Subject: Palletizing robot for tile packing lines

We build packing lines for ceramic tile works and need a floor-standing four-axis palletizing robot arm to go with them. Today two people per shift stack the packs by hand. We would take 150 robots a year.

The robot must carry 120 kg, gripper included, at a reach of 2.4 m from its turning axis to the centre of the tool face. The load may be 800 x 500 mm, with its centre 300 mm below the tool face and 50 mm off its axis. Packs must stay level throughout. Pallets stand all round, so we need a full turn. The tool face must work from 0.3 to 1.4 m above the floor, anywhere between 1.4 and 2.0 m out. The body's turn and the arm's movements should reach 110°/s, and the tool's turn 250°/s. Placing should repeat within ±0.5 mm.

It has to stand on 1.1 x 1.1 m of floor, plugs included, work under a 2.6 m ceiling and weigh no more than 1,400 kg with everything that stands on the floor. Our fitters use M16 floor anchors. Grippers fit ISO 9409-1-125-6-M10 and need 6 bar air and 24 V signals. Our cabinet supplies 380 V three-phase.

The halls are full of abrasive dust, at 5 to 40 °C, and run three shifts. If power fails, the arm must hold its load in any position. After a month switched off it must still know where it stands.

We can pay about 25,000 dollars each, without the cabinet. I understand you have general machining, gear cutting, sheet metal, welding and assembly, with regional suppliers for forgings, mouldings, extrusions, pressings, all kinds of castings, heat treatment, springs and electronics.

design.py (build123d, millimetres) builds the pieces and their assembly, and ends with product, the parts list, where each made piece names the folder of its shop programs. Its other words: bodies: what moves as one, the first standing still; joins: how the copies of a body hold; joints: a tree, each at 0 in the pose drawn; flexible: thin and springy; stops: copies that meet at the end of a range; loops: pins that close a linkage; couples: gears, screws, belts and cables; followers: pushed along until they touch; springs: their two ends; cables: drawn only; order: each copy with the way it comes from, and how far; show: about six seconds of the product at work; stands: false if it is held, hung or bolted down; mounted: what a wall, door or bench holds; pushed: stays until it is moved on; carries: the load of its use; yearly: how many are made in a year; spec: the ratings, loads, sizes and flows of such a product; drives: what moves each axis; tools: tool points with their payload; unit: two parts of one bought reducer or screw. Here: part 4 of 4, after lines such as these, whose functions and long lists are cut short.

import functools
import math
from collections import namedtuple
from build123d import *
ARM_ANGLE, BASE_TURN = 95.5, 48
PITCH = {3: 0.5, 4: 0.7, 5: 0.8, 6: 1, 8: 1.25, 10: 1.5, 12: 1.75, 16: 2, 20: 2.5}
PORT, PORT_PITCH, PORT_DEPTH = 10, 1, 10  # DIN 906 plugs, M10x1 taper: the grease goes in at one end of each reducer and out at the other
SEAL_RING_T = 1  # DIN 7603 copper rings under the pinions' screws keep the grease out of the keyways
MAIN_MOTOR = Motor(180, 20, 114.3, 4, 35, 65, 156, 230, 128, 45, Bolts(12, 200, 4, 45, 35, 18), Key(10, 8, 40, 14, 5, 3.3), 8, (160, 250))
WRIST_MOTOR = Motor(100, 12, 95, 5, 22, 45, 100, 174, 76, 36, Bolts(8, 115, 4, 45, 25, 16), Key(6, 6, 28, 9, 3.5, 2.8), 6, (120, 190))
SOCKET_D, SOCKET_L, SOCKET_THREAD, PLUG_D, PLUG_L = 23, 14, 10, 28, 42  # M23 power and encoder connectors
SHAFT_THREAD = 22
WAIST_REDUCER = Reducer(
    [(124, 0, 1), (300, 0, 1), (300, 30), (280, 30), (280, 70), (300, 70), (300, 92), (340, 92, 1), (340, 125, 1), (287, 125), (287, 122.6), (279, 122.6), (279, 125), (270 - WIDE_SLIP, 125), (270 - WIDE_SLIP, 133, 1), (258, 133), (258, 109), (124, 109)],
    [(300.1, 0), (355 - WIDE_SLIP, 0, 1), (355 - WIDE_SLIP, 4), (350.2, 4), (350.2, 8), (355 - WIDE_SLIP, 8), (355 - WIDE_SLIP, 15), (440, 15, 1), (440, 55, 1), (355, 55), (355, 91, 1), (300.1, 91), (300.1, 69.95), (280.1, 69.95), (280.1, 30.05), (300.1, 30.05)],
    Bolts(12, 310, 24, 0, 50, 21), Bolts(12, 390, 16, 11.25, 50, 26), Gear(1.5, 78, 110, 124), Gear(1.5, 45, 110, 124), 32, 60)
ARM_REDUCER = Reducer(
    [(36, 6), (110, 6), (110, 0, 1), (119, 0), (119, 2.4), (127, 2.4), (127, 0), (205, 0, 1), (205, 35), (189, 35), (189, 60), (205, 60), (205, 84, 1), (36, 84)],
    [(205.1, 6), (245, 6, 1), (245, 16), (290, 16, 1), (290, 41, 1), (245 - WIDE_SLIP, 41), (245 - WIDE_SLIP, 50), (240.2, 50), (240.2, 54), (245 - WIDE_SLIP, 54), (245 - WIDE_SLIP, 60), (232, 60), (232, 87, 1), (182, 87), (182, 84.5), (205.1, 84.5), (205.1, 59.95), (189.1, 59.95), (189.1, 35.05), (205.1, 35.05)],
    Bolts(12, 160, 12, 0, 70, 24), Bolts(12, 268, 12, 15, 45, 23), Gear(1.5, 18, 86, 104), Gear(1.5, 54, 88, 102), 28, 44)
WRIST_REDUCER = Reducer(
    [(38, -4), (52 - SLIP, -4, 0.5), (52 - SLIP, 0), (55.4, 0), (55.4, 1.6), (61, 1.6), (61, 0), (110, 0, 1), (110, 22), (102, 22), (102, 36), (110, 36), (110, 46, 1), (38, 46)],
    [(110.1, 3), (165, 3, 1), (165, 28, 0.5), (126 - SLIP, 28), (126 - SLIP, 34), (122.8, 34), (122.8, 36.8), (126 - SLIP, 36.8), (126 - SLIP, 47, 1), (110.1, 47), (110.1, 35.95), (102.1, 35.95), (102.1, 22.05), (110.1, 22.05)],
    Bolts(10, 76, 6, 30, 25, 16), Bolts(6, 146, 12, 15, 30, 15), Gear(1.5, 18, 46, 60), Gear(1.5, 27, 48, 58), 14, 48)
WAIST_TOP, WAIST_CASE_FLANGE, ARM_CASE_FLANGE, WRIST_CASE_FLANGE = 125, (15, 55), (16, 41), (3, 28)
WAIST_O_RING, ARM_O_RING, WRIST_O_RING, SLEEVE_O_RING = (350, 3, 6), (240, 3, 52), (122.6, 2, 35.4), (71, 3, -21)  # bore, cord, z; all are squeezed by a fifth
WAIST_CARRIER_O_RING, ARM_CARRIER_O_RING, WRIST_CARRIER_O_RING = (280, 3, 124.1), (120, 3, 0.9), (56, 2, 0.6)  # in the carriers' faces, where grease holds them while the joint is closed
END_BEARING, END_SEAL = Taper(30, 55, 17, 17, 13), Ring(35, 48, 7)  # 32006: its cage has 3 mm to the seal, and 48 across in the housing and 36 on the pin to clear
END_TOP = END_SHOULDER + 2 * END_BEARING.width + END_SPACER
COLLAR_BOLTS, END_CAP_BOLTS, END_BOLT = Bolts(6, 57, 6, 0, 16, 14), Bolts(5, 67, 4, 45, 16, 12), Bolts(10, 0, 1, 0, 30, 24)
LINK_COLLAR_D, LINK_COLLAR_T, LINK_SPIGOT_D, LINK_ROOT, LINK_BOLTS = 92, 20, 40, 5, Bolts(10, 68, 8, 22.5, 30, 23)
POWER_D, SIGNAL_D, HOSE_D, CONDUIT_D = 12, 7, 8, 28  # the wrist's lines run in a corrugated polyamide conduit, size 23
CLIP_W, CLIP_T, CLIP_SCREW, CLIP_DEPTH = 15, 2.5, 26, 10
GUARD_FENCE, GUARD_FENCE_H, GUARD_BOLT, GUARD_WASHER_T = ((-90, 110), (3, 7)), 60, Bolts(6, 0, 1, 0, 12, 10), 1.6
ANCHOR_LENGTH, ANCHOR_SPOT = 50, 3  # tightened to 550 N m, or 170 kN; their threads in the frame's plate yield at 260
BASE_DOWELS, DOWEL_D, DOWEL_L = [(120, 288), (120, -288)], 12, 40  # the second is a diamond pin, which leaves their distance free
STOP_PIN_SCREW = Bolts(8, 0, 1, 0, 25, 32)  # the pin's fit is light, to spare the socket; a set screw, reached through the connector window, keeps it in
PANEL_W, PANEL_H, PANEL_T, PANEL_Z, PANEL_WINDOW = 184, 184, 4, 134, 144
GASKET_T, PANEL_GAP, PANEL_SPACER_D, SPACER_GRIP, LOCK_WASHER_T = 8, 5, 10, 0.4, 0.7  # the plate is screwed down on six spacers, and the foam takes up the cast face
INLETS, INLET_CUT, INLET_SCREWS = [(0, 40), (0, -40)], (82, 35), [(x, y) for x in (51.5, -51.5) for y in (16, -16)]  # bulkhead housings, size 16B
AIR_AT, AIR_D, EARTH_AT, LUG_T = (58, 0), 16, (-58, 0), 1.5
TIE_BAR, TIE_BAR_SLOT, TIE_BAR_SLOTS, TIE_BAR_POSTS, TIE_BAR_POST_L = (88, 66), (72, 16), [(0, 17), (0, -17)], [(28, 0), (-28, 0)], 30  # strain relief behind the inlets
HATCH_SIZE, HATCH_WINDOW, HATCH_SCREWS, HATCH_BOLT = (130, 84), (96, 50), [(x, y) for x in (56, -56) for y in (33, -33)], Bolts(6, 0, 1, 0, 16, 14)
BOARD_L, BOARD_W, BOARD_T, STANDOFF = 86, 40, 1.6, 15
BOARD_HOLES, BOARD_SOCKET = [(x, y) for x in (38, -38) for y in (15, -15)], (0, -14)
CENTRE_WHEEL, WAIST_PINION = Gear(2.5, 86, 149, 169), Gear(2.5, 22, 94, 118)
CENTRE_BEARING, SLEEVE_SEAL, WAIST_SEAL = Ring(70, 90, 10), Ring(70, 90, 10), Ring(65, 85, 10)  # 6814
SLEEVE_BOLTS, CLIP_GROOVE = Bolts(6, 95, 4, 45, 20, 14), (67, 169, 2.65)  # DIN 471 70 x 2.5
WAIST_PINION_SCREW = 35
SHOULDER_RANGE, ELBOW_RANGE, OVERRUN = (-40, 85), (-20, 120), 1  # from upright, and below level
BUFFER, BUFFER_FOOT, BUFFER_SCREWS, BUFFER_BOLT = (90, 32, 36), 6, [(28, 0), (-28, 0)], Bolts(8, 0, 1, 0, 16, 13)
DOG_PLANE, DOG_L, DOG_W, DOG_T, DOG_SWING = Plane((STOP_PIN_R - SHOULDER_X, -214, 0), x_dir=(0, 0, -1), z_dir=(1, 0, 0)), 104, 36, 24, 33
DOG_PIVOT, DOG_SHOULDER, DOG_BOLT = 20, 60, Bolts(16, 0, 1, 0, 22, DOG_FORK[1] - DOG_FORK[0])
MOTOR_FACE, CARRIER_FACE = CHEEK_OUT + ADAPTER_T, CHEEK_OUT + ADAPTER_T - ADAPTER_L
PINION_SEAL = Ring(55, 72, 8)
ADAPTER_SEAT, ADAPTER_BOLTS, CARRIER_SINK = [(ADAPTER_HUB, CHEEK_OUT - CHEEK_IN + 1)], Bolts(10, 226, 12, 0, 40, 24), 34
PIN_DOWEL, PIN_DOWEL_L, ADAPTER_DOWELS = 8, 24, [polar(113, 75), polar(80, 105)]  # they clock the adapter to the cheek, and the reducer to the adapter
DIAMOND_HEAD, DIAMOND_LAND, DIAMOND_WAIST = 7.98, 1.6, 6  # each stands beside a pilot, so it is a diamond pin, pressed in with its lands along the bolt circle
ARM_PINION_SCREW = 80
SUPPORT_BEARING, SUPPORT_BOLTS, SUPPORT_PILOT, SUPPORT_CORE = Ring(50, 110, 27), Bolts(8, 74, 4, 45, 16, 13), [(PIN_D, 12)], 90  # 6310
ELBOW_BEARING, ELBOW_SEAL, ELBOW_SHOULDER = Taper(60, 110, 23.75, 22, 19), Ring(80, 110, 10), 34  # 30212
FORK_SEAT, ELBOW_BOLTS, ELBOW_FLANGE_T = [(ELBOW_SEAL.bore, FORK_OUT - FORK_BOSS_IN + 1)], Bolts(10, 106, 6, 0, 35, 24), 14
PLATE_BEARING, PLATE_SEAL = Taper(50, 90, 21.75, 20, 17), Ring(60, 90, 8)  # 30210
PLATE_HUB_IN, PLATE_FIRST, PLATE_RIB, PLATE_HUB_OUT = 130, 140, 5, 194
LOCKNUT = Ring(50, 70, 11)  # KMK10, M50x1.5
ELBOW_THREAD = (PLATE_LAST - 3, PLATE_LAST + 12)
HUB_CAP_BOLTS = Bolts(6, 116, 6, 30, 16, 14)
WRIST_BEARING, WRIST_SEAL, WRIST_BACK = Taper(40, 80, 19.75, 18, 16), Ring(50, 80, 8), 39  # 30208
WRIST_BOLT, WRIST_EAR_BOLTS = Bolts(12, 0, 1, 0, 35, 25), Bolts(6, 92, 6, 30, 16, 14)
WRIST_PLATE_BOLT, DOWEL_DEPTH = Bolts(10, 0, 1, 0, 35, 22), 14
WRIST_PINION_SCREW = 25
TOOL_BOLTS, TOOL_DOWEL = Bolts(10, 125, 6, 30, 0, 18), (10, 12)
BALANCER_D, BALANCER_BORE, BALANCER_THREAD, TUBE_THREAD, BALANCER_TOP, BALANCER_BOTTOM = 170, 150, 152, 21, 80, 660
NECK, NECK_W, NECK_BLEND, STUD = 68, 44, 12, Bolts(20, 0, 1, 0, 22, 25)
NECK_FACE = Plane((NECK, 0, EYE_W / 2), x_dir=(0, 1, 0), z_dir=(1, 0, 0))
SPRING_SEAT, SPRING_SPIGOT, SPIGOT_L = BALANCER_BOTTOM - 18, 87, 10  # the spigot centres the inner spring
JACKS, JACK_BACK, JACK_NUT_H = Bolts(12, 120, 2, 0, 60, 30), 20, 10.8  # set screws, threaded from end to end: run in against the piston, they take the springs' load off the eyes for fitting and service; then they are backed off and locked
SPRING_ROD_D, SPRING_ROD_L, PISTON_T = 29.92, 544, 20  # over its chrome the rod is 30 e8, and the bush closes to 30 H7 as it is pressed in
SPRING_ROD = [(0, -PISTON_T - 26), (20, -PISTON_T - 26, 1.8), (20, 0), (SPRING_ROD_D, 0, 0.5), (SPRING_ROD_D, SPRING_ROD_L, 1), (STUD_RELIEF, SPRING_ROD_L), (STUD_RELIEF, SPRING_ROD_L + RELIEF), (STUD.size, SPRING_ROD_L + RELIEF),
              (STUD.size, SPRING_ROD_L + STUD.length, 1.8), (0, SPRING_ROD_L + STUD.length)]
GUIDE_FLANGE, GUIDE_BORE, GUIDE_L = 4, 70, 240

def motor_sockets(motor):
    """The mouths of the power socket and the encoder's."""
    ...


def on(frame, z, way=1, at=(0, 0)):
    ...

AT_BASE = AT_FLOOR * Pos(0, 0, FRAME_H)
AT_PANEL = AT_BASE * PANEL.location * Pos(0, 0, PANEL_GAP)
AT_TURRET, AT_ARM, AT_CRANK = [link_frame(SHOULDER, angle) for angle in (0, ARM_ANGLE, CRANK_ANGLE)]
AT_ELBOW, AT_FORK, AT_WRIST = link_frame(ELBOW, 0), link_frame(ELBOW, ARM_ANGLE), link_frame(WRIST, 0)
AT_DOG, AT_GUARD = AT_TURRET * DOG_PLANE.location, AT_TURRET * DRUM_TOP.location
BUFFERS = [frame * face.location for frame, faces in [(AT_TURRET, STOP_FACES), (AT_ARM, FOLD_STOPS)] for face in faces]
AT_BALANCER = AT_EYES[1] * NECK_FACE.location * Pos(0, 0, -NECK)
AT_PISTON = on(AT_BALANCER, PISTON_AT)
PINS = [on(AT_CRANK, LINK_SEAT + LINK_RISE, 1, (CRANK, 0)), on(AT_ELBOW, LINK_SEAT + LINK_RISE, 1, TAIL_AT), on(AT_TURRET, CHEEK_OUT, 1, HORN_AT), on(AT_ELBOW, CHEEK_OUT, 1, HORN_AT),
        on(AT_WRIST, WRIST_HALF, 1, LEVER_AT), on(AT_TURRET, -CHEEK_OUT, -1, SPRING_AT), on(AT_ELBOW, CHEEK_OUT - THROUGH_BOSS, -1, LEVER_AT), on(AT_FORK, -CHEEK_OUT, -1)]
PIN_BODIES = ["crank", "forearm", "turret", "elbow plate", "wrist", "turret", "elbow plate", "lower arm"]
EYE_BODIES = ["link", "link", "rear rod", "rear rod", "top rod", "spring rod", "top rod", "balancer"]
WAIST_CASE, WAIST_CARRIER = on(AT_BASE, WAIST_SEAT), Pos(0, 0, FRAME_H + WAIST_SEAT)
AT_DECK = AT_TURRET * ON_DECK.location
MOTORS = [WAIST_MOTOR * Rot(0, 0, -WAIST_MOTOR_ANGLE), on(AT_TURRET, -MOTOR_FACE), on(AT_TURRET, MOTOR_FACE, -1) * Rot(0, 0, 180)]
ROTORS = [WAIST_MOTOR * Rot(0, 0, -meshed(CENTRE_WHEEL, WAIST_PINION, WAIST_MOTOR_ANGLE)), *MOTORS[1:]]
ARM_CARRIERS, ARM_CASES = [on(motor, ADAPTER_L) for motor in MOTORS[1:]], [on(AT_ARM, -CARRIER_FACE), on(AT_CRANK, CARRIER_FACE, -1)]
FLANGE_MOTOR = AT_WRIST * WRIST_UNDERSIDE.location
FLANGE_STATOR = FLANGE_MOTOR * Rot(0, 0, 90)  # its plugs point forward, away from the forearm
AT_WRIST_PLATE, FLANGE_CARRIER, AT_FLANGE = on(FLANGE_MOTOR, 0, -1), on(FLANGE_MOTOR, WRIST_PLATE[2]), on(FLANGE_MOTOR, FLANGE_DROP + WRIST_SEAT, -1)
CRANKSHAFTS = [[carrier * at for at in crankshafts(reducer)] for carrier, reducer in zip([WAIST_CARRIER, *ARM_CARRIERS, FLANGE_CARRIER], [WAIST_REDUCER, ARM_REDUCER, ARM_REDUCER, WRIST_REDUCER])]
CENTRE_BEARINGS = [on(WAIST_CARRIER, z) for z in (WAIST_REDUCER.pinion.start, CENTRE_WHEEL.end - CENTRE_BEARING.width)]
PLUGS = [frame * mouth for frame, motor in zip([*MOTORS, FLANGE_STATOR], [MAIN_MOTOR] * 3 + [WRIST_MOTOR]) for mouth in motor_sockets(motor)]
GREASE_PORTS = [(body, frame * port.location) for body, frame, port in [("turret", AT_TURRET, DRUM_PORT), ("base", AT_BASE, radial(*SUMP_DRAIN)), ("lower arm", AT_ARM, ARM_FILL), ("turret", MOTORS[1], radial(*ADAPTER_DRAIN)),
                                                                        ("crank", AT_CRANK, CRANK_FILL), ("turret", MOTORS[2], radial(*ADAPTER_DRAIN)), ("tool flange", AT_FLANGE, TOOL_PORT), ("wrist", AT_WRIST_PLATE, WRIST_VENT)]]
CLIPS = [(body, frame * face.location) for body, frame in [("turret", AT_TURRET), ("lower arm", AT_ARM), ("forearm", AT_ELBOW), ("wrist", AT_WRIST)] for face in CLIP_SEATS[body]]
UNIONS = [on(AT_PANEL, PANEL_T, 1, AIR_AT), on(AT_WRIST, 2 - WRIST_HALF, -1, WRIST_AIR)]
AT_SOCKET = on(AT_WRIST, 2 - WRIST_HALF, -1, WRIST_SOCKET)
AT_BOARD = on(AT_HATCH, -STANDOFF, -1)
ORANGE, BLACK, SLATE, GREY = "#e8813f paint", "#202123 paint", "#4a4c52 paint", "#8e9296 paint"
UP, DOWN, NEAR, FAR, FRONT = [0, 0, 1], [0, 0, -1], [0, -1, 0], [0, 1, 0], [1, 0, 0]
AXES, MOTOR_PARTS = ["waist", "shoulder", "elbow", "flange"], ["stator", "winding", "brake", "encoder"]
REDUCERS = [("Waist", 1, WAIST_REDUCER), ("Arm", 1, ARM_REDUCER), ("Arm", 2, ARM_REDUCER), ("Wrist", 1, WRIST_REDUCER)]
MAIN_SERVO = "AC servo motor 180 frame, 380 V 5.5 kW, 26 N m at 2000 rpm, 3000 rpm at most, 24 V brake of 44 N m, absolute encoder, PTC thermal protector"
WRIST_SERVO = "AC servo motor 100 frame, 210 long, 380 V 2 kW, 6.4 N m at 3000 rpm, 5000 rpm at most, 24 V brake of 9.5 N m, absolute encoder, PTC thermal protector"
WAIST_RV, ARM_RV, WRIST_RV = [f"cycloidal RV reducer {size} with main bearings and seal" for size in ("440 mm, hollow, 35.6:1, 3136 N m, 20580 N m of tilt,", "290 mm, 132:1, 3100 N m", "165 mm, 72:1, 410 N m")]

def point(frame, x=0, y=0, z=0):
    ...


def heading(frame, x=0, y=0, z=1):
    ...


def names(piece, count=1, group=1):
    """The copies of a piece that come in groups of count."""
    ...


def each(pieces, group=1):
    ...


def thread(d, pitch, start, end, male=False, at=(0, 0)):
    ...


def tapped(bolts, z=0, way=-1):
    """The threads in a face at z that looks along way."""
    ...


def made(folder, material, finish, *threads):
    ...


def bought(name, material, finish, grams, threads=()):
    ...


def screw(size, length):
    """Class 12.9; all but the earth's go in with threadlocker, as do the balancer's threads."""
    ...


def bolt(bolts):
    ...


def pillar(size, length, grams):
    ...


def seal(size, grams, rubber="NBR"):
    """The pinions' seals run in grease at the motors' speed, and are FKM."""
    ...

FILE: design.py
def bearing(piece, kind, size, outer_grams, inner_grams):
    name = f"{kind}, {size.bore} x {size.outer} x {size.width}"
    return {f"{piece} bearing {ring} ring": bought(name, "bearing steel 100Cr6", "ground steel", grams) for ring, grams in [("outer", outer_grams), ("inner", inner_grams)]}


def servo(piece, name, motor, grams):
    sockets = [{"male": True, "d": SOCKET_D, "pitch": 1, "from": point(mouth), "to": point(mouth, z=-SOCKET_THREAD)} for mouth in motor_sockets(motor)]
    shaft = [thread(motor.end_screw, PITCH[motor.end_screw], motor.shaft_l, motor.shaft_l - SHAFT_THREAD)]
    parts = [("stator", "aluminium", BLACK, sockets), ("winding", "copper", "copper", ()), ("brake", "steel", "zinc steel", ()), ("encoder", "PC", "grey plastic", ()), ("rotor", "steel", "ground steel", shaft)]
    key = bought(f"round-ended drive key {motor.key.width} x {motor.key.height} x {motor.key.length}, to DIN 6885", "steel C45", "steel", grams[-1])
    return {**{f"{piece} motor {part}": bought(name, material, finish, weight, threads) for (part, material, finish, threads), weight in zip(parts, grams)}, f"{piece} key": key}


def gearbox(piece, name, reducer, grams, *face):
    parts = [("carrier", "blackened steel", tapped(reducer.carrier_bolts, *face)), ("case", "blackened steel", ()), ("crankshaft", "ground steel", ())]
    return {f"{piece} reducer {part}": bought(name, "steel", finish, weight, threads) for (part, finish, threads), weight in zip(parts, grams)}


def rings(piece, k):
    return each([f"{piece} bearing outer ring", f"{piece} bearing inner ring"], k)


def motor_of(axis):
    """The motor's name, its copy's number, and the pinion with its screw and sealing ring."""
    kind, number, _ = REDUCERS[axis]
    size, k = ("Main", axis + 1) if axis < 3 else ("Wrist", 1)
    return f"{size} motor", k, [*each([f"{kind} pinion", f"{kind} pinion screw"], number), f"{size} sealing ring-{k}"]


def reducer_of(axis):
    kind, number, _ = REDUCERS[axis]
    return f"{kind} reducer carrier-{number}", f"{kind} reducer case-{number}", names(f"{kind} reducer crankshaft", 3, number)


def still_parts(axis):
    motor, k, _ = motor_of(axis)
    return [*each([f"{motor} {part}" for part in MOTOR_PARTS], k), *names(f"{motor} screw", 4, k), *each(["Power plug", "Encoder plug"], axis + 1)]


def rotor_parts(axis):
    motor, k, pinion = motor_of(axis)
    return [*each([f"{motor} rotor", motor.replace("motor", "key")], k), *pinion]


def pin_parts(end):
    """A rod end's pin and its screws; the last end rides on the elbow shaft."""
    if end < 3:
        return [f"Link pin-{end}"], names("Link pin screw", LINK_BOLTS.count, end)
    return [f"Rod pin-{end - 2}"] * (end < 7), names("Pin screw", COLLAR_BOLTS.count, end - 2) * (end < 8)


bodies = {
    "base": ["Base-1"],
    "turret": [*each(["Turret", "Waist reducer carrier", "Waist carrier O-ring", "Sleeve seal", "Waist pinion seal", "Dog screw", "Harness guard"]), *names("Guard washer", 2), *names("Guard screw", 2), *names("Waist carrier screw", 12), *still_parts(0),
               *still_parts(1), *still_parts(2), *names("Motor adapter", 2), *names("Adapter screw", 24), *names("Adapter dowel", 4), *names("Arm carrier screw", 24), *names("Arm pinion seal", 2),
               *names("Arm reducer carrier", 2), *names("Arm carrier O-ring", 2), *names("Stop screw", 8), *names("Stop pad", 4)],
    "dog": ["Stop dog-1"],
    "lower arm": [*each(["Lower arm", "Name plate", "Arm reducer case", "Arm O-ring", "Support bearing outer ring", "Elbow shaft", "Elbow spacer", "Elbow sleeve", "Plate spacer", "Locknut"]),
                  *names("Arm case screw", 12), *names("Elbow shaft screw", 6), *names("Elbow bearing inner ring", 2), *names("Plate bearing inner ring", 2), *names("Stop pad", 2, 3), *names("Stop screw", 4, 3)],
    "crank": [*each(["Crank", "Support shaft", "Support bearing inner ring"]), *each(["Arm reducer case", "Arm O-ring"], 2), *names("Arm case screw", 12, 2), *names("Support screw", 4)],
    "link": ["Link-1"],
    "forearm": ["Forearm-1", *[copy for piece in ("Elbow bearing outer ring", "Elbow seal", "Wrist bearing outer ring", "Wrist seal") for copy in names(piece, 2)]],
    "elbow plate": [*each(["Elbow plate", "Plate seal", "Hub cap", "Through pin"]), *names("Plate bearing outer ring", 2), *names("Hub cap screw", 6)],
    "rear rod": ["Rear rod-1"],
    "top rod": ["Top rod-1"],
    "wrist": [*each(["Wrist housing", "Wrist shaft", "Wrist spacer", "Wrist sleeve", "Wrist shaft screw", "Wrist cap", "Wrist plate", "Wrist pinion seal", "Wrist reducer carrier", "Wrist carrier O-ring"]), *names("Wrist bearing inner ring", 2),
              *names("Wrist cap screw", 12), *names("Wrist plate screw", 4), *names("Wrist dowel", 2), *names("Wrist carrier screw", 6), *still_parts(3), *each(["Air union", "Air union nut"], 2), "User socket-1", "Air union nut-3"],
    "tool flange": [*each(["Tool flange", "Wrist reducer case", "Wrist O-ring"]), *names("Wrist case screw", 12)],
    "balancer": [*each(["Balancer tube", "Balancer head", "Balancer foot", "Guide bush", "Rod wiper", "Balancer spring", "Inner spring"]), "Balancer eye-2", *names("Jack screw", 2), *names("Jack nut", 2)],
    "spring rod": each(["Spring rod", "Piston", "Piston nut", "Spring guide", "Balancer eye"]),
    "centre gear": ["Centre gear-1", *names("Centre bearing outer ring", 2)],
    **{f"{name} rotor": rotor_parts(axis) for axis, name in enumerate(AXES)},
    **{f"{name} crankshaft {k}": [copy] for axis, name in enumerate(AXES) for k, copy in enumerate(reducer_of(axis)[2], 1)},
}
for k, (body, _) in enumerate(GREASE_PORTS, 1):
    bodies[body] += [f"Grease plug-{k}"]
for k, (body, _) in enumerate(CLIPS, 1):
    bodies[body] += each(["Harness clip", "Clip screw"], k)
for end, (pin_body, eye_body) in enumerate(zip(PIN_BODIES, EYE_BODIES), 1):
    bodies[pin_body] += [*pin_parts(end)[0], *pin_parts(end)[1], *names("Rod end bearing inner ring", 2, end), *each(["Rod end spacer", "Rod end washer", "Rod end screw"], end)]
    bodies[eye_body] += [*names("Rod end bearing outer ring", 2, end), *each(["Rod end seal", "Rod end cap"], end), *names("Rod end cap screw", 4, end)]


def hinge(name, fixed, moving, frame, axis=FAR, **more):
    return {"name": name, "type": "hinge", "on": fixed, "moves": moving, "at": point(frame), "axis": axis, **more}


def put(copies, way=None, travel=60):
    return {"put": [copies] if isinstance(copies, str) else copies, **({"from": way, "travel": travel} if way else {})}


def group(name, way, travel, *steps):
    return [{"group": name, "steps": list(steps)}, put(f"@{name}", way, travel)]


def fit_motor(axis, frame, rotor):
    """Key and pinion go on at the bench; then the motor is let into its seat, screwed down and plugged in."""
    motor, k, (pinion, end_screw, washer) = motor_of(axis)
    shaft, back = heading(frame), heading(frame, z=-1)
    bench = [put(each([f"{motor} {part}" for part in [*MOTOR_PARTS, "rotor"]], k)), put(rotor_parts(axis)[1], heading(rotor, 1, 0, 0), 20), put(pinion, shaft, 80), put(washer, shaft, 80), put(end_screw, shaft, 160)]
    return [*group(f"{AXES[axis]} motor", back, 360, *bench), put(names(f"{motor} screw", 4, k), back, 300), put(each(["Power plug", "Encoder plug"], axis + 1), heading(frame, 0, -1, 0), 14)]


def reducer_unit(axis):
    carrier, case, shafts = reducer_of(axis)
    return put([carrier, case, *shafts])


def fit_plug(k):
    return put(f"Grease plug-{k}", heading(GREASE_PORTS[k - 1][1]), 12)


def fit_buffers(*numbers):
    return [put(copies, heading(BUFFERS[k - 1]), 50) for k in numbers for copies in (f"Stop pad-{k}", names("Stop screw", 2, k))]


def fit_arm_reducer(axis, side):
    unit = group(f"{AXES[axis]} reducer", side, 120, reducer_unit(axis), put(f"Arm O-ring-{axis}", heading(ARM_CASES[axis - 1]), 70))
    return [*unit, put(names("Arm case screw", 12, axis), side), put(f"Arm carrier O-ring-{axis}", side, 10), fit_plug(2 * axis + 1)]


def fit_adapter(axis, side):
    in_cheek, in_adapter = names("Adapter dowel", 2, axis)
    adapter = group(f"{AXES[axis]} adapter", side, 110, put(f"Motor adapter-{axis}"), put(in_adapter, heading(MOTORS[axis]), 20), fit_plug(2 * axis + 2))
    return [put(in_cheek, side, 20), *adapter, put(names("Adapter screw", 12, axis), side), put(names("Arm carrier screw", 12, axis), side, 110), put(f"Arm pinion seal-{axis}", side, 30), *fit_motor(axis, MOTORS[axis], ROTORS[axis])]


def fit_pin(end):
    return [put(copies, heading(PINS[end - 1]), travel) for copies, travel in zip(pin_parts(end), (40, 80))]


def fit_clips(link):
    return [put(copy, heading(frame), 20) for k, (body, frame) in enumerate(CLIPS, 1) if body == link for copy in each(["Harness clip", "Clip screw"], k)]


def close_ends(*ends):
    """Seals, bearings and caps of rod ends that face the same way, once the rod is over its pins."""
    way = heading(PINS[ends[0] - 1])
    all_of = lambda piece, count=1: [copy for end in ends for copy in names(piece, count, end)]
    bearings = lambda k: [put(rings("Rod end", 2 * end - k), way) for end in ends]
    return [put(all_of("Rod end seal"), way), *bearings(1), put(all_of("Rod end spacer"), way), *bearings(0), *[put(all_of(f"Rod end {piece}"), way, 40) for piece in ("washer", "screw", "cap")], put(all_of("Rod end cap screw", 4), way, 30)]


def fit_hub(piece):
    return [put(rings(piece, 1), FAR), put(f"{piece} spacer-1", NEAR, 120), put(rings(piece, 2), NEAR), put(f"{piece} seal-1", FAR, 20), put(f"{piece} seal-2", NEAR, 20)]


OUTSIDE, INSIDE, TOWARD_FOOT, TOWARD_HEAD = heading(AT_PANEL), heading(AT_PANEL, z=-1), heading(AT_BALANCER), heading(AT_BALANCER, z=-1)
order = [
    put("Frame plate-1"), put(names("Side beam", 2), DOWN), put(names("Cross beam", 2), DOWN, 100), put(names("Sole", 4), DOWN), put(each(["Base dowel", "Diamond pin"]), UP),
    *group("pedestal", UP, 60, put("Base-1"), put("Stop pin-1", UP, 140), put("Stop pin screw-1", heading(AT_BASE, -1, 0, 0), 170), put("Zero post-1", UP, 30), fit_plug(2)),
    put(names("Base bolt", 6), UP, 110),
    *group("sleeve", UP, 130, put("Cable sleeve-1"), put("Sleeve O-ring-1", DOWN, 20)), put(names("Sleeve screw", 4), UP, 230),
    *group("waist reducer", UP, 220, reducer_unit(0), put("Waist O-ring-1", DOWN, 20)), put(names("Waist case screw", 16), UP, 110),
    put(rings("Centre", 1), UP, 100), put("Centre gear-1", UP, 100), put(rings("Centre", 2), UP), put("Circlip-1", UP), put("Waist carrier O-ring-1", UP, 90),
    *group("turret unit", UP, 130, put("Turret-1"), put("Sleeve seal-1", DOWN, 70), fit_plug(1), *fit_buffers(1, 2, 3, 4), put("Stop dog-1", DOWN, 100), put("Dog screw-1", FRONT, 130)),
    put(names("Waist carrier screw", 12), UP, 100), put("Sleeve liner-1", UP, 250), put("Harness guard-1", UP, 30), put(names("Guard washer", 2), UP, 20), put(names("Guard screw", 2), UP, 30),
    *fit_clips("turret"), put("Waist pinion seal-1", UP, 30), *fit_motor(0, MOTORS[0], ROTORS[0]),
    *group("arm and crank", UP, 520, put("Lower arm-1"), put("Name plate-1", NEAR, 20), *fit_clips("lower arm"), *fit_buffers(5, 6), put(rings("Support", 1), NEAR, 40), *fit_arm_reducer(1, FAR),
           *group("crank", NEAR, 160, put("Crank-1"), put("Support shaft-1", FAR, 30), put(names("Support screw", 4), FAR, 50), *fit_pin(1), *fit_arm_reducer(2, NEAR))),
    *fit_adapter(1, FAR), *fit_adapter(2, NEAR), *fit_pin(3), *fit_pin(6),
    *group("forearm", UP, 260, put("Forearm-1"), *fit_hub("Elbow"), *fit_hub("Wrist"), *fit_pin(2), *fit_clips("forearm")),
    put("Elbow shaft-1", FAR, 340), put(names("Elbow shaft screw", 6), FAR, 140), put("Elbow sleeve-1", NEAR, 150),
    put("Link-1", NEAR), *close_ends(1, 2),
    *group("wrist", FRONT, 160, put("Wrist housing-1"), *fit_pin(5), *fit_clips("wrist"), put(["Air union-2", "User socket-1"], FAR, 30), put(["Air union nut-2", "Air union nut-3"], NEAR, 20), put(names("Wrist dowel", 2), DOWN, 20),
           *group("flange drive", DOWN, 40, put("Tool flange-1"), fit_plug(7),
                  *group("wrist reducer", UP, 50, reducer_unit(3), put("Wrist O-ring-1", DOWN, 40), put("Wrist carrier O-ring-1", UP, 10)), put(names("Wrist case screw", 12), UP, 50),
                  put("Wrist plate-1", UP, 20), fit_plug(8), put(names("Wrist carrier screw", 6), UP, 40), put("Wrist pinion seal-1", UP, 20)),
           put(names("Wrist plate screw", 4), DOWN, 130), *fit_motor(3, FLANGE_STATOR, FLANGE_MOTOR)),
    put("Wrist shaft-1", FAR, 220), put(names("Wrist cap screw", 6), FAR, 30), put("Wrist sleeve-1", NEAR, 90), put("Wrist shaft screw-1", NEAR), put("Wrist cap-1", NEAR, 20), put(names("Wrist cap screw", 6, 2), NEAR, 30),
    *group("plate and top rod", NEAR, 120, put("Elbow plate-1"), put(rings("Plate", 1), FAR), put("Plate seal-1", FAR, 20), *fit_pin(4), put("Through pin-1", NEAR, 110), put(pin_parts(7)[1], NEAR, 30), put("Top rod-1", FAR), *close_ends(7)),
    put("Plate spacer-1", NEAR), put(rings("Plate", 2), NEAR), put("Locknut-1", NEAR, 30), put("Hub cap-1", NEAR, 20), put(names("Hub cap screw", 6), NEAR, 30), *close_ends(5),
    put("Rear rod-1", NEAR), *close_ends(3, 4),
    # The springs are shortened to their fitted length in a press while the tube is screwed on
    # The jack screws then stretch the balancer to its pins, and are backed off once its bearings are in
    *group("balancer", FAR, 130, put("Spring rod-1"), put("Piston-1", TOWARD_HEAD), put("Piston nut-1", TOWARD_HEAD, 30), put("Spring guide-1", TOWARD_FOOT, 580), put("Inner spring-1", TOWARD_FOOT, 580), put("Balancer spring-1", TOWARD_FOOT, 580),
           *group("balancer foot", TOWARD_FOOT, 80, put("Balancer foot-1"), put("Guide bush-1", TOWARD_HEAD, 40), put("Rod wiper-1", TOWARD_FOOT, 20)),
           put("Balancer tube-1", TOWARD_HEAD, 600), put("Balancer head-1", TOWARD_HEAD, 30), put("Balancer eye-2", TOWARD_HEAD, 30), put("Balancer eye-1", TOWARD_FOOT, 30),
           put(names("Jack nut", 2), TOWARD_HEAD, 20), put(names("Jack screw", 2), TOWARD_HEAD, 70)),
    *close_ends(6, 8),
    *group("gasket", OUTSIDE, 20, put("Panel gasket-1"), put(names("Panel spacer", 6), OUTSIDE, 20)),
    *group("connector panel", OUTSIDE, 60, put("Connector plate-1"), put(names("Inlet", 2), OUTSIDE, 20), put(names("Inlet screw", 8), OUTSIDE, 40), put("Air union-1", OUTSIDE, 30), put("Air union nut-1", INSIDE, 30),
           put("Earth lock washer-7", INSIDE, 20), put("Earth lug-1", INSIDE, 20), put("Earth stud-1", INSIDE, 20), put("Earth nut-1", OUTSIDE, 20),
           put(names("Tie bar post", 2), INSIDE, 20), put(names("Tie bar screw", 2), OUTSIDE, 15), put("Tie bar-1", INSIDE, 20), put(names("Tie bar screw", 2, 2), INSIDE, 15)),
    put(names("Earth lock washer", 6), OUTSIDE, 10), put(names("Panel screw", 6), OUTSIDE, 25), put(names("Cable hood", 2), OUTSIDE, 20),
    put("Hatch gasket-1", UP, 10),
    *group("hatch", UP, 45, put("Hatch cover-1"), put(names("Standoff", 4), DOWN, 20), put(names("Board screw", 4), UP, 10), put("Battery board-1", DOWN, 20), put(names("Board screw", 4, 2), DOWN, 10)),
    put(names("Hatch screw", 4), UP, 20),
]


def route(body, frame, *rows):
    """A cable's points on one body, each as (x, y, z) and its heading there."""
    return [[body, point(frame, *row[:3]), heading(frame, *row[3:])] for row in rows]


def through_waist(start, sleeve, *rows):
    """From the connector plate, past the tie bar, under the stop and the reducer's well and up the sleeve, where the harness twists; the rows lead on over the turret's drum."""
    (across, up, back), (x, y, top) = start, sleeve
    below = Vector(x, y).rotate(Axis.Z, -BASE_TURN)
    return [*[["base", point(AT_PANEL, across, up, z), INSIDE] for z in (back, -TIE_BAR_POST_L - 8)],
            *route("base", AT_BASE, (-348, -across, 95 + 0.85 * up, 1, 0, -1.3 - up / 57), (-280, -across, 56 + up / 4, 1, 0, -0.2), (below.X - 120, 3 * below.Y, 36 - below.X, 1, 0, 0)),
            *route("base", WAIST_CARRIER, (x, y, -42, 0, 0, 1), (x, y, 20, 0, 0, 1)), *route("turret", AT_DECK, (x, y, top, 0, 0, 1), *rows)]


def through_cheek(x, way, k):
    """Through a cheek's window, and along under its motor to a plug."""
    return route("turret", AT_TURRET, (x, -188 - 14 * (k % 2), way * 195, 0.1, 0, way), (-45, -198 - 14 * (k % 2), way * (MOTOR_FACE + MAIN_MOTOR.sockets[k % 2] - 45), 0.6, 0.1, way * 0.8)) + into_plug("turret", k)


def into_plug(body, k):
    return route(body, PLUGS[k], (0, 0, PLUG_L - SOCKET_THREAD, 0, 0, -1))


def clamped(k, way):
    """The conduit's way through a clip."""
    body, frame = CLIPS[k]
    return route(body, frame, *[(0, way * y, CONDUIT_D / 2 + CLIP_T + 0.1, 0, way, 0) for y in (-9, 9)])


# The conduit is clamped on both sides of each joint; the loops behind the shoulder, round the elbow and beside the wrist are these joints' slack
# The shoulder's loop leans to the far side, away from the crank; it is 820 long, where full reach takes 725
CONDUIT = [*clamped(0, -1), *route("turret", AT_TURRET, (-199, 27, -254, -0.6, 0.7, -1), (-286, 116, -295, -0.85, 1, 0.3), (-327, 212, -204, 0.2, 0.5, 1)),
           *route("lower arm", AT_ARM, (263, 222, -105, -0.1, -1, 0.4), (279, 91, -85, 0.55, -1, 0)), *clamped(1, 1), *clamped(2, 1),
           *route("forearm", AT_ELBOW, (-158, -10, -98, -0.15, 1, 0), (-100, 135, -98, 1, 0.9, 0), (70, 175, -96, 1, -0.15, 0)), *clamped(3, -1), *clamped(4, -1),
           *route("wrist", AT_WRIST, (-70, 60, -210, 1, -0.08, 0)), *clamped(5, -1)]


def strand(x, y):
    """One line in the conduit, sideways and across from its middle."""
    return [[body, point(Plane(at, x_dir=Vector(way).cross(Vector(NEAR)), z_dir=way).location, x, y), way] for body, at, way in CONDUIT]


INLET_BACK = PANEL_T - 13
POWER_PINS, SIGNAL_PINS = [[(at[0] + x, at[1], INLET_BACK) for x in xs] for at, xs in zip(INLETS, [(-21, -4, 13, 30), (-30, -17, -4, 9, 22)])]
LINES = [  # diameter, finish, points: the waist motor's two, the shoulder's, the elbow's, the conduit and its four, the earth and the cell's lead
    (POWER_D, "black rubber", through_waist(POWER_PINS[0], (-10, 7, 44), (-62, 27, 104, -1, 0.35, 0.1), (-188, 62, 134, -0.6, 0.1, 1), (-212, 68, 255, 0.3, 0.15, 1)) + into_plug("turret", 0)),
    (SIGNAL_D, "black rubber", through_waist(SIGNAL_PINS[0], (-11, 19, 62), (-57, 40, 102, -1, 0.45, 0.05), (-169, 81, 139, -0.65, 0.2, 1), (-197, 79, 354, 0.55, 0.15, 1)) + into_plug("turret", 1)),
    (POWER_D, "black rubber", through_waist(POWER_PINS[3], (6, -6, 33), (56, 31, 97, 1, 0.55, 0.15), (126, 98, 93, 0.5, 1, -0.1)) + through_cheek(-114, -1, 2)),
    (SIGNAL_D, "black rubber", through_waist(SIGNAL_PINS[4], (2, -20, 33), (56, 17, 83, 1, 0.5, -0.05), (141, 83, 82, 0.6, 1, 0.05)) + through_cheek(-94, -1, 3)),
    (POWER_D, "black rubber", through_waist(POWER_PINS[1], (-19, -3, 24), (17, -16, 76, 1, -0.4, 0.35), (66, -65, 78, 0.6, -1, 0.2)) + through_cheek(-124, 1, 4)),
    (SIGNAL_D, "black rubber", through_waist(SIGNAL_PINS[2], (-17, -13, 25), (13, -28, 77, 1, -0.6, 0.4), (54, -67, 80, 0.75, -1, -0.05)) + through_cheek(-142, 1, 5)),
    (CONDUIT_D, "black plastic", CONDUIT),
    (POWER_D, "black rubber", through_waist(POWER_PINS[2], (3, 9, 52), (47, 36, 113, 1, 0.75, 0.5), (82, 94, 145, 0.1, 1, 0.7)) + strand(5.4, 0)
     + route("wrist", AT_WRIST, (303, 61, -110, 1, 0.3, 0.15), (352, 83, -49, -0.1, 0.15, 1), (307, 88, 1, -1, 0, 0.2)) + into_plug("wrist", 6)),
    (SIGNAL_D, "black rubber", through_waist(SIGNAL_PINS[1], (-5, 15, 57), (37, 35, 118, 1, 0.65, 0.6), (74, 86, 151, 0.15, 1, 0.65)) + strand(-2.6, -7.4)
     + route("wrist", AT_WRIST, (286, 105, -100, 1, 0.9, -0.3), (335, 149, -48, 0, 0.2, 1), (292, 157, 0, -1, 0, 0)) + into_plug("wrist", 7)),
    (SIGNAL_D, "grey plastic", through_waist(SIGNAL_PINS[3], (10, 17, 54), (50, 46, 107, 1, 0.9, 0.5), (81, 101, 137, 0.15, 1, 0.75)) + strand(-2.6, 7.4)
     + route("wrist", AT_WRIST, (251, 77, -102, 0.6, 1, 0.3), (252, 115, -49, 0.05, -0.15, 1), (253, 72, -19, 0.05, -1, -0.15)) + route("wrist", AT_SOCKET, (0, 0, -20, 0, 0, 1))),
    (HOSE_D, "blue plastic", through_waist((*AIR_AT, PANEL_T - 20), (3, 19, 55), (37, 44, 98, 1, 0.65, 0.25), (77, 96, 123, -0.05, 1, 0.85)) + strand(-7.3, 0)
     + route("wrist", AT_WRIST, (249, 61, -98, 1, 0.75, 0.1), (281, 98, -53, 0.05, -0.05, 1), (274, 45, -9, -0.1, -1, -0.2)) + route("wrist", UNIONS[1], (0, 0, -20, 0, 0, 1))),
    (4, "#7ab317 plastic", route("base", AT_PANEL, (EARTH_AT[0], EARTH_AT[1] + 26, -3 - LOCK_WASHER_T, 0, 1, 0), (-66, 54, -35, 0.5, 0.3, -1), (-49, 54, -45, 1, -0.1, 0.1), (-34, INLETS[0][1], INLET_BACK, 0, 0, 1))),
    (4, "red plastic", route("base", AT_BOARD, (*BOARD_SOCKET, BOARD_T, 0, 0, 1)) + route("base", AT_BASE, (-334, -62, 172, 0, -1, -0.9), (-334, -84, 110, -0.3, 0.2, -1)) + route("base", AT_PANEL, *[(34, INLETS[1][1], z, 0, 0, 1) for z in (-45, INLET_BACK)])),
]

# Supply, all from the cabinet, which holds the isolator, contactors, four servo drives and the two-channel stop circuit that cuts their torque and drops the brakes:
#   380 V three-phase, 32 A: drives 1 to 3 (13 A rated, limited to the plugs' 30 A at peak) and drive 4 (5 A, 13 A) reach their motors by the upper inlet and a 12 mm cable each, 4 x 2.5 mm2
#   24 V, 5 A: a brake output for each motor (1 A) and its thermistor, on two more pairs in the same cable
#   5 V, 1 A: each drive's encoder input reaches its encoder by the lower inlet and a 7 mm shielded cable
#   3.6 V, 0.4 mA: the cell on the battery board keeps the encoders' turns, through the lower inlet and a pair in each encoder cable
#   24 V, 2 A: the gripper's valves and sensors, by the lower inlet and a 7 mm cable, 8 x 0.34 mm2, to the socket on the wrist
#   earth: a core to each motor's frame, and 6 mm2 from the upper inlet to the stud; serrated washers bond the plate to the base through the paint
#   air, 6 bar: an 8 mm hose from the plate's union to the wrist's
# Each hood takes one jacketed cable from the cabinet, 27 mm for the power. In the robot all cables are of the torsion kind, for 360 degrees a metre; the waist asks 260
cables = [{"d": d, "finish": finish, "through": points} for d, finish, points in LINES]

# Lip seals are drawn at their nominal size, without the press allowance that they come with
SEATED = [("Sleeve seal-1", "Turret-1"), ("Waist pinion seal-1", "Turret-1"), ("Wrist pinion seal-1", "Wrist plate-1"), ("Plate seal-1", "Elbow plate-1"), ("Support bearing outer ring-1", "Lower arm-1"),
          ("Guide bush-1", "Balancer foot-1"), ("Rod wiper-1", "Balancer foot-1"), ("Spring guide-1", "Piston-1"), ("Stop pin-1", "Base-1"), ("Zero post-1", "Base-1"), ("Base dowel-1", "Frame plate-1"), ("Diamond pin-1", "Frame plate-1"),
          ("Link pin-1", "Crank-1"), ("Link pin-2", "Forearm-1"), *zip(names("Adapter dowel", 4), ["Turret-1", "Motor adapter-1", "Turret-1", "Motor adapter-2"]),
          *[pair for k in (1, 2) for pair in [(f"Arm pinion seal-{k}", f"Motor adapter-{k}"), (f"Centre bearing outer ring-{k}", "Centre gear-1"), (f"Plate bearing outer ring-{k}", "Elbow plate-1"), (f"Wrist dowel-{k}", "Wrist housing-1"),
                                              *[(f"{piece}-{k}", "Forearm-1") for piece in ("Elbow bearing outer ring", "Elbow seal", "Wrist bearing outer ring", "Wrist seal")]]],
          *zip(names("Rod end seal", 8), ["Link-1", "Link-1", "Rear rod-1", "Rear rod-1", "Top rod-1", "Balancer eye-1", "Top rod-1", "Balancer eye-2"])]
WELDED = [*[(beam, "Frame plate-1") for beam in names("Side beam", 2) + names("Cross beam", 2)], *zip(names("Sole", 4), ["Side beam-1", "Side beam-1", "Side beam-2", "Side beam-2"])]
GLUED = [("Name plate-1", "Lower arm-1")]
TUBE_THREADS = [(BALANCER_TOP, BALANCER_TOP + 18), (BALANCER_BOTTOM, BALANCER_BOTTOM - 18)]

product = {
    "name": "Four-axis palletizing robot",
    "yearly": 150,
    "pieces": {
        "Base": made("base", "cast iron", BLACK),
        **{piece: made(piece.lower().replace(" ", "_"), "ductile iron EN-GJS-600-10", ORANGE) for piece in ("Turret", "Wrist housing")},
        **{piece: made(piece.lower().replace(" ", "_"), "ductile iron", ORANGE) for piece in ("Lower arm", "Crank", "Link", "Forearm", "Elbow plate")},
        "Rear rod": made("rear_rod", "ductile iron", "#2c2d31 paint"),
        "Top rod": made("top_rod", "ductile iron", "#2c2d31 paint"),
        "Name plate": made("name_plate", "aluminium 5052-H32", "#2c2d31 paint"),
        **{piece: made(piece.lower().replace(" ", "_"), "mild steel S235", GREY) for piece in ("Side beam", "Cross beam", "Sole", "Connector plate", "Tie bar")},
        "Frame plate": made("frame_plate", "structural steel S355", GREY),
        "Hatch cover": made("hatch_cover", "mild steel S235", BLACK), "Hatch gasket": made("hatch_gasket", "rubber EPDM", "black rubber"),
        "Panel gasket": made("panel_gasket", "foam", "black rubber"),
        "Sleeve liner": made("sleeve_liner", "PA12", "black plastic"), "Harness guard": made("harness_guard", "PA12", "black plastic"),
        "Battery board": made("battery_board", "FR4", "green plastic"),
        **{piece: made(piece.lower().replace(" ", "_"), "case-hardening steel 16MnCr5", "steel") for piece in ("Centre gear", "Waist pinion", "Arm pinion", "Wrist pinion")},
        **{piece: made(piece.lower().replace(" ", "_"), "alloy steel 42CrMo4", "blackened steel") for piece in ("Link pin", "Rod pin", "Support shaft")},
        "Through pin": made("through_pin", "alloy steel 42CrMo4", ORANGE), "Wrist shaft": made("wrist_shaft", "alloy steel 42CrMo4", SLATE),
        "Elbow shaft": made("elbow_shaft", "alloy steel 42CrMo4", "blackened steel", thread(LOCKNUT.bore, 1.5, *ELBOW_THREAD, True)),
        **{piece: made(piece.lower().replace(" ", "_"), "steel C45", "blackened steel") for piece in ("Cable sleeve", "Elbow sleeve", "Rod end washer", "Wrist sleeve", "Tool flange")},
        **{piece: made(piece.lower().replace(" ", "_"), "steel C45", "steel") for piece in ("Elbow spacer", "Plate spacer", "Rod end spacer", "Wrist spacer")},
        "Piston": made("piston", "cast iron", "cast iron"),
        "Motor adapter": made("motor_adapter", "steel C45", "#2c2d31 paint"),
        **{piece: made(piece.lower().replace(" ", "_"), "steel C45", SLATE) for piece in ("Rod end cap", "Hub cap", "Wrist cap")},
        "Wrist plate": made("wrist_plate", "steel C45", ORANGE),
        "Stop dog": made("stop_dog", "structural steel S355", "blackened steel"), "Stop pin": made("stop_pin", "structural steel S355", "blackened steel"),
        "Zero post": made("zero_post", "steel C45", "zinc steel"), "Stop pin screw": {"bought": f"ISO4026 M{STOP_PIN_SCREW.size}x{STOP_PIN_SCREW.length}", "finish": "blackened steel"},
        "Spring guide": made("spring_guide", "acetal (POM)", "black plastic"),
        "Balancer eye": made("balancer_eye", "steel C45", BLACK, {**thread(STUD.size, 2.5, 0, 0), "from": point(NECK_FACE.location), "to": point(NECK_FACE.location, z=-STUD.depth)}),
        "Balancer tube": made("balancer_tube", "structural steel S355", BLACK, *[thread(BALANCER_THREAD, 2, *span) for span in TUBE_THREADS]),
        "Balancer head": made("balancer_head", "steel C45", BLACK, thread(BALANCER_THREAD, 2, *TUBE_THREADS[0], True), thread(STUD.size, 2.5, NECK, NECK - STUD.length, True)),
        "Balancer foot": made("balancer_foot", "steel C45", BLACK, thread(BALANCER_THREAD, 2, *TUBE_THREADS[1], True)),
        "Spring rod": made("spring_rod", "alloy steel 42CrMo4", "chrome", thread(STUD.size, 2.5, -PISTON_T + 4, SPRING_ROD[0][1], True), thread(STUD.size, 2.5, SPRING_ROD_L, SPRING_ROD_L + STUD.length, True)),
        **{piece: made(piece.lower().replace(" ", "_"), "spring steel", "blackened steel") for piece in ("Balancer spring", "Inner spring")},

        **servo("Main", MAIN_SERVO, MAIN_MOTOR, (7000, 11500, 3200, 250, 7300, 24)),
        **servo("Wrist", WRIST_SERVO, WRIST_MOTOR, (1700, 2200, 700, 200, 1600, 8)),
        **gearbox("Waist", WAIST_RV, WAIST_REDUCER, (44000, 32000, 1100), WAIST_TOP, 1),
        **gearbox("Arm", ARM_RV, ARM_REDUCER, (17800, 12200, 1000)),
        **gearbox("Wrist", WRIST_RV, WRIST_REDUCER, (2700, 2700, 160)),
        **bearing("Rod end", "taper roller bearing 32006", END_BEARING, 55, 115),
        **bearing("Elbow", "taper roller bearing 30212", ELBOW_BEARING, 290, 610),
        **bearing("Plate", "taper roller bearing 30210", PLATE_BEARING, 170, 370),
        **bearing("Wrist", "taper roller bearing 30208", WRIST_BEARING, 139, 281),
        **bearing("Support", "sealed deep groove ball bearing 6310-2RS C4", SUPPORT_BEARING, 520, 560),
        **bearing("Centre", "deep groove ball bearing 6814", CENTRE_BEARING, 65, 70),
        "Rod end seal": seal(END_SEAL, 10), "Wrist pinion seal": seal(END_SEAL, 10, "FKM"), "Arm pinion seal": seal(PINION_SEAL, 28, "FKM"), "Waist pinion seal": seal(WAIST_SEAL, 50, "FKM"),
        "Sleeve seal": seal(SLEEVE_SEAL, 55), "Elbow seal": seal(ELBOW_SEAL, 85), "Plate seal": seal(PLATE_SEAL, 55), "Wrist seal": seal(WRIST_SEAL, 48),

        **{f"{piece} O-ring": {"bought": f"ORING {bore}x{cord}"} for piece, (bore, cord, _) in [("Waist", WAIST_O_RING), ("Arm", ARM_O_RING), ("Wrist", WRIST_O_RING), ("Waist carrier", WAIST_CARRIER_O_RING),
                                                                                                 ("Sleeve", SLEEVE_O_RING), ("Arm carrier", ARM_CARRIER_O_RING), ("Wrist carrier", WRIST_CARRIER_O_RING)]},
        **{f"{piece} sealing ring": bought(f"flat sealing ring DIN 7603 {d} x {d + 4} x {SEAL_RING_T}, copper, for M{d}", "copper, annealed", "copper", grams) for piece, d, grams in [("Main", 8, 0.54), ("Wrist", 6, 0.43)]},
        "Circlip": {**bought("shaft circlip DIN 471 70 x 2.5, groove 67 x 2.65", "spring steel", "blackened spring steel", 22), "flexible": True},
        "Harness clip": bought("rubber-lined steel cable clamp for a 28 mm conduit, M6", "zinc steel", "black rubber", 20), "Clip screw": screw(6, 10),
        "Locknut": bought("bearing locknut KMK10, M50x1.5, with a locking insert", "steel", "steel", 140, [thread(LOCKNUT.bore, 1.5, 0, LOCKNUT.width)]),
        "Guide bush": bought("flanged sintered bronze bush 30 x 38 x 34, flange 46", "sintered bronze", "bronze", 110),
        "Rod wiper": bought("rod wiper 30 x 40 x 7/10, steel-cased, nbr", "rubber NBR", "black rubber", 10),
        "Grease plug": bought("flush taper plug M10x1, to DIN 906", "mild steel S235", "zinc steel", 4, [thread(PORT, PORT_PITCH, 0, -8, True)]),
        "Power plug": bought("M23 power plug, 8 pins, keyed, 630 V 30 A", "zinc", "black plastic", 110, [thread(SOCKET_D, 1, 0, -SOCKET_THREAD)]),
        "Encoder plug": bought("M23 signal plug, 12 pins, keyed, shielded", "zinc", "black plastic", 90, [thread(SOCKET_D, 1, 0, -SOCKET_THREAD)]),
        "Inlet": bought("heavy-duty connector 16B, keyed bulkhead housing with modular insert and locking levers, 690 V 40 A", "aluminium", GREY, 230),
        "Cable hood": bought("heavy-duty connector 16B, high hood with modular insert and M40 gland for 19 to 28 mm, 690 V 40 A", "aluminium", SLATE, 430),
        "User socket": bought("M12 panel socket, 8 pins, keyed, M16x1.5, 30 V 2 A", "brass", "nickel", 30, [thread(AIR_D, 1.5, 0, -20, True)]),
        "Stop pad": bought("polyurethane block buffer 90 x 32 x 36, 90 Shore A, on a steel foot", "TPU", "black rubber", 220),
        "Dog screw": bought(f"shoulder screw {DOG_PIVOT} x {DOG_SHOULDER}, M16, class 12.9, to ISO 7379", "alloy steel 42CrMo4", "blackened steel", 250, [thread(DOG_BOLT.size, PITCH[DOG_BOLT.size], -DOG_SHOULDER, -DOG_SHOULDER - DOG_BOLT.length, True)]),
        "Diamond pin": bought(f"diamond dowel pin {DOWEL_D} m6 x {DOWEL_L}, hardened and ground", "tool steel O1", "ground steel", 28),
        "Air union": bought("push-in bulkhead union for 8 mm tube, M16x1.5, 10 bar", "brass", "nickel", 35, [thread(AIR_D, 1.5, 0, -20, True)]),
        "Air union nut": bought("hex lock nut M16x1.5, 19 across flats, 2.8 high", "brass", "nickel", 3, [thread(AIR_D, 1.5, 0, 2.8)]),
        "Earth lock washer": bought("serrated lock washer 6.4, to DIN 6798 A", "spring steel", "zinc steel", 0.4),
        "Earth lug": bought("tubular cable lug M6, 6 mm2", "copper", "tin", 5),
        "Standoff": pillar(3, STANDOFF, 0.9), "Tie bar post": pillar(4, TIE_BAR_POST_L, 3.1), "Tie bar screw": screw(4, 10),
        "Panel spacer": bought(f"plain steel spacer 6.4 x {PANEL_SPACER_D} x {PANEL_GAP}", "zinc steel", "zinc steel", 1.8),
        "Earth nut": {"bought": "ISO4032 M6"}, "Jack nut": {"bought": "ISO4032 M12"}, "Piston nut": {"bought": "ISO7040 M20"},
        "Base dowel": {"bought": f"ISO2338 {DOWEL_D}x{DOWEL_L}"}, "Guard washer": {"bought": "ISO7089 M6"}, "Guard screw": bolt(GUARD_BOLT), "Link pin screw": bolt(LINK_BOLTS),
        "Adapter dowel": bought(f"diamond dowel pin {PIN_DOWEL} m6 x {PIN_DOWEL_L}, head {DIAMOND_HEAD} with lands of {DIAMOND_LAND}, hardened and ground", "tool steel O1", "ground steel", 7),
        "Wrist dowel": {"bought": f"ISO2338 {PIN_DOWEL}x{PIN_DOWEL_L}"}, "Jack screw": {"bought": f"ISO4026 M{JACKS.size}x{JACKS.length}", "finish": "blackened steel"}, "Hatch screw": bolt(HATCH_BOLT),
        "Base bolt": screw(20, ANCHOR_LENGTH), "Panel screw": screw(6, 20), "Inlet screw": screw(4, 8), "Earth stud": screw(6, 16), "Board screw": screw(3, 8), "Stop screw": bolt(BUFFER_BOLT), "Wrist plate screw": bolt(WRIST_PLATE_BOLT),
        "Waist pinion screw": screw(8, WAIST_PINION_SCREW), "Arm pinion screw": screw(8, ARM_PINION_SCREW), "Wrist pinion screw": screw(6, WRIST_PINION_SCREW),
        **{f"{piece} {part} screw": bolt(bolts) for piece, _, reducer in REDUCERS for part, bolts in [("carrier", reducer.carrier_bolts), ("case", reducer.case_bolts)]},
        "Sleeve screw": bolt(SLEEVE_BOLTS), "Main motor screw": bolt(MAIN_MOTOR.bolts), "Wrist motor screw": bolt(WRIST_MOTOR.bolts), "Adapter screw": bolt(ADAPTER_BOLTS), "Support screw": bolt(SUPPORT_BOLTS),
        "Elbow shaft screw": bolt(ELBOW_BOLTS), "Hub cap screw": bolt(HUB_CAP_BOLTS), "Pin screw": bolt(COLLAR_BOLTS), "Rod end screw": {"bought": f"ISO7380 M{END_BOLT.size}x{END_BOLT.length}", "finish": "blackened steel"}, "Rod end cap screw": bolt(END_CAP_BOLTS),
        "Wrist shaft screw": bolt(WRIST_BOLT), "Wrist cap screw": bolt(WRIST_EAR_BOLTS),
    },
    "bodies": bodies,
    "joins": [*[[*pair, kind] for pairs, kind in [(SEATED, "press"), (WELDED, "weld"), (GLUED, "glue")] for pair in pairs], ["Sleeve liner-1", "Cable sleeve-1", "rests"],
              *[[f"Cable hood-{k}", f"Inlet-{k}", "snap"] for k in (1, 2)]],  # the inlets' levers swing over the hoods' pegs
    "joints": [
        hinge("waist", "base", "turret", WAIST_CASE, UP, range=[BASE_TURN - 180, BASE_TURN + 180]),
        # These are each axis's own limits. The controller also keeps the angle between the arms within FOLD_RANGE, so either axis, run alone, ends on a buffer in the crotch
        hinge("shoulder", "turret", "lower arm", AT_TURRET, range=[ARM_ANGLE - 90 + end for end in SHOULDER_RANGE], after={"elbow": 12.5}),
        hinge("elbow", "turret", "crank", AT_TURRET, range=list(ELBOW_RANGE), after={"shoulder": 75.5}),
        hinge("flange", "wrist", "tool flange", AT_FLANGE, UP, range=[-360, 360]),
        hinge("dog", "turret", "dog", AT_DOG, FRONT, range=[-DOG_SWING, DOG_SWING], holds_by="load"),
        hinge("forearm pivot", "lower arm", "forearm", AT_ELBOW),
        hinge("link pivot", "crank", "link", PINS[0]),
        hinge("plate pivot", "lower arm", "elbow plate", on(AT_ELBOW, PLATE_FIRST)),
        hinge("rear rod pivot", "turret", "rear rod", PINS[2]),
        hinge("wrist pivot", "forearm", "wrist", AT_WRIST),
        hinge("top rod pivot", "elbow plate", "top rod", PINS[6]),
        hinge("balancer pivot", "lower arm", "balancer", PINS[7]),
        {"name": "balancer stroke", "type": "slide", "on": "balancer", "moves": "spring rod", "at": point(AT_BALANCER, z=SPRING_SEAT), "axis": TOWARD_FOOT, "range": [-2, 205]},
        hinge("centre gear", "turret", "centre gear", CENTRE_BEARINGS[0], UP),
        *[hinge(f"{name} rotor", body, f"{name} rotor", frame, axis) for name, body, frame, axis in zip(AXES, ["turret"] * 3 + ["wrist"], [*MOTORS, FLANGE_MOTOR], [UP, FAR, FAR, UP])],
        *[hinge(f"{name} crankshaft {k}", body, f"{name} crankshaft {k}", frame, axis) for name, body, frames, axis in zip(AXES, ["turret"] * 3 + ["wrist"], CRANKSHAFTS, [UP, FAR, FAR, UP]) for k, frame in enumerate(frames, 1)],
    ],
    "stops": [{"joint": "dog", "at": way * DOG_SWING, "between": ["Stop dog-1", "Turret-1"]} for way in (1, -1)],
    "followers": [{"joint": "dog", "between": ["Stop dog-1", "Stop pin-1"], "pushed": True}],
    "loops": [{"between": [EYE_BODIES[end], PIN_BODIES[end]], "at": point(PINS[end], z=END_TOP / 2), "axis": FAR} for end in (1, 3, 4, 5)],
    "couples": [
        *[{"follows": f"{name} crankshaft {k}", "drive": name, "ratio": REDUCERS[axis][2].pins * (1 if axis else -1), "between": [copy, reducer_of(axis)[1 if axis else 0]], "unit": True} for axis, name in enumerate(AXES) for k, copy in enumerate(reducer_of(axis)[2], 1)],
        *[{"follows": f"{AXES[axis]} rotor", "drive": f"{AXES[axis]} crankshaft 1", "ratio": -reducer.spur.teeth / reducer.pinion.teeth, "between": [motor_of(axis)[2][0], reducer_of(axis)[2][0]]} for axis, (*_, reducer) in list(enumerate(REDUCERS))[1:]],
        {"follows": "centre gear", "drive": "waist crankshaft 1", "ratio": -WAIST_REDUCER.spur.teeth / WAIST_REDUCER.pinion.teeth, "between": ["Centre gear-1", "Waist reducer crankshaft-1"]},
        {"follows": "waist rotor", "drive": "centre gear", "ratio": -CENTRE_WHEEL.teeth / WAIST_PINION.teeth, "between": ["Waist pinion-1", "Centre gear-1"]},
    ],
    "springs": [{"copy": copy, "from": ["spring rod", point(AT_PISTON, z=z)], "to": ["balancer", point(AT_BALANCER, z=SPRING_SEAT)]} for copy, z in [("Balancer spring-1", 0), ("Inner spring-1", GUIDE_FLANGE)]],
    # The motor's torque times the ratio at 85 % efficiency, within the reducer's ratings and the plugs' current.
    # Weight and payload ask 1950 N m of the elbow at most, and 3600 N m of the shoulder, which the balancer brings down to 2060.
    "drives": [
        {"joint": "waist", "by": ["Main motor stator-1", "Main motor rotor-1"], "rated": 2900, "peak": 4900, "speed": 128, "brake": True},
        {"joint": "shoulder", "by": ["Main motor stator-2", "Main motor rotor-2"], "rated": 2900, "peak": 6700, "speed": 126, "brake": True},
        {"joint": "elbow", "by": ["Main motor stator-3", "Main motor rotor-3"], "rated": 2900, "peak": 6700, "speed": 135, "brake": True},
        {"joint": "flange", "by": ["Wrist motor stator-1", "Wrist motor rotor-1"], "rated": 390, "peak": 1000, "speed": 300, "brake": True},
    ],
    "tools": [{"on": "Tool flange-1", "at": point(AT_FLANGE), "payload_kg": 120}],
    "carries": [{"on": ["Tool flange-1"], "newtons": 1180}],
    "cables": cables,
    "order": order,
    "show": [
        {"move": {"shoulder": 42, "elbow": 38}, "seconds": 1.2},
        {"move": {"shoulder": 12, "elbow": 8}, "seconds": 0.9},
        {"move": {"waist": 100, "flange": -180}, "seconds": 1.2},
        {"move": {"shoulder": 62, "elbow": 58}, "seconds": 1.1},
        {"move": {"shoulder": 10, "elbow": 5}, "seconds": 0.9},
        {"move": {"waist": 0, "shoulder": 0, "elbow": 0, "flange": 180}, "seconds": 1.3},
    ],
    "stands": False,
    "mounted": names("Sole", 4),
    "spec": {"grams": 1020000 + 185000, "volts": 380, "mates": [["Tool flange-1", f"PCD {TOOL_BOLTS.circle}"]],
             "flows": [{"of": "air", "bar": 6, "in": point(union, z=14), "out": point(union, z=-18), "bore": 5} for union in UNIONS]},
}
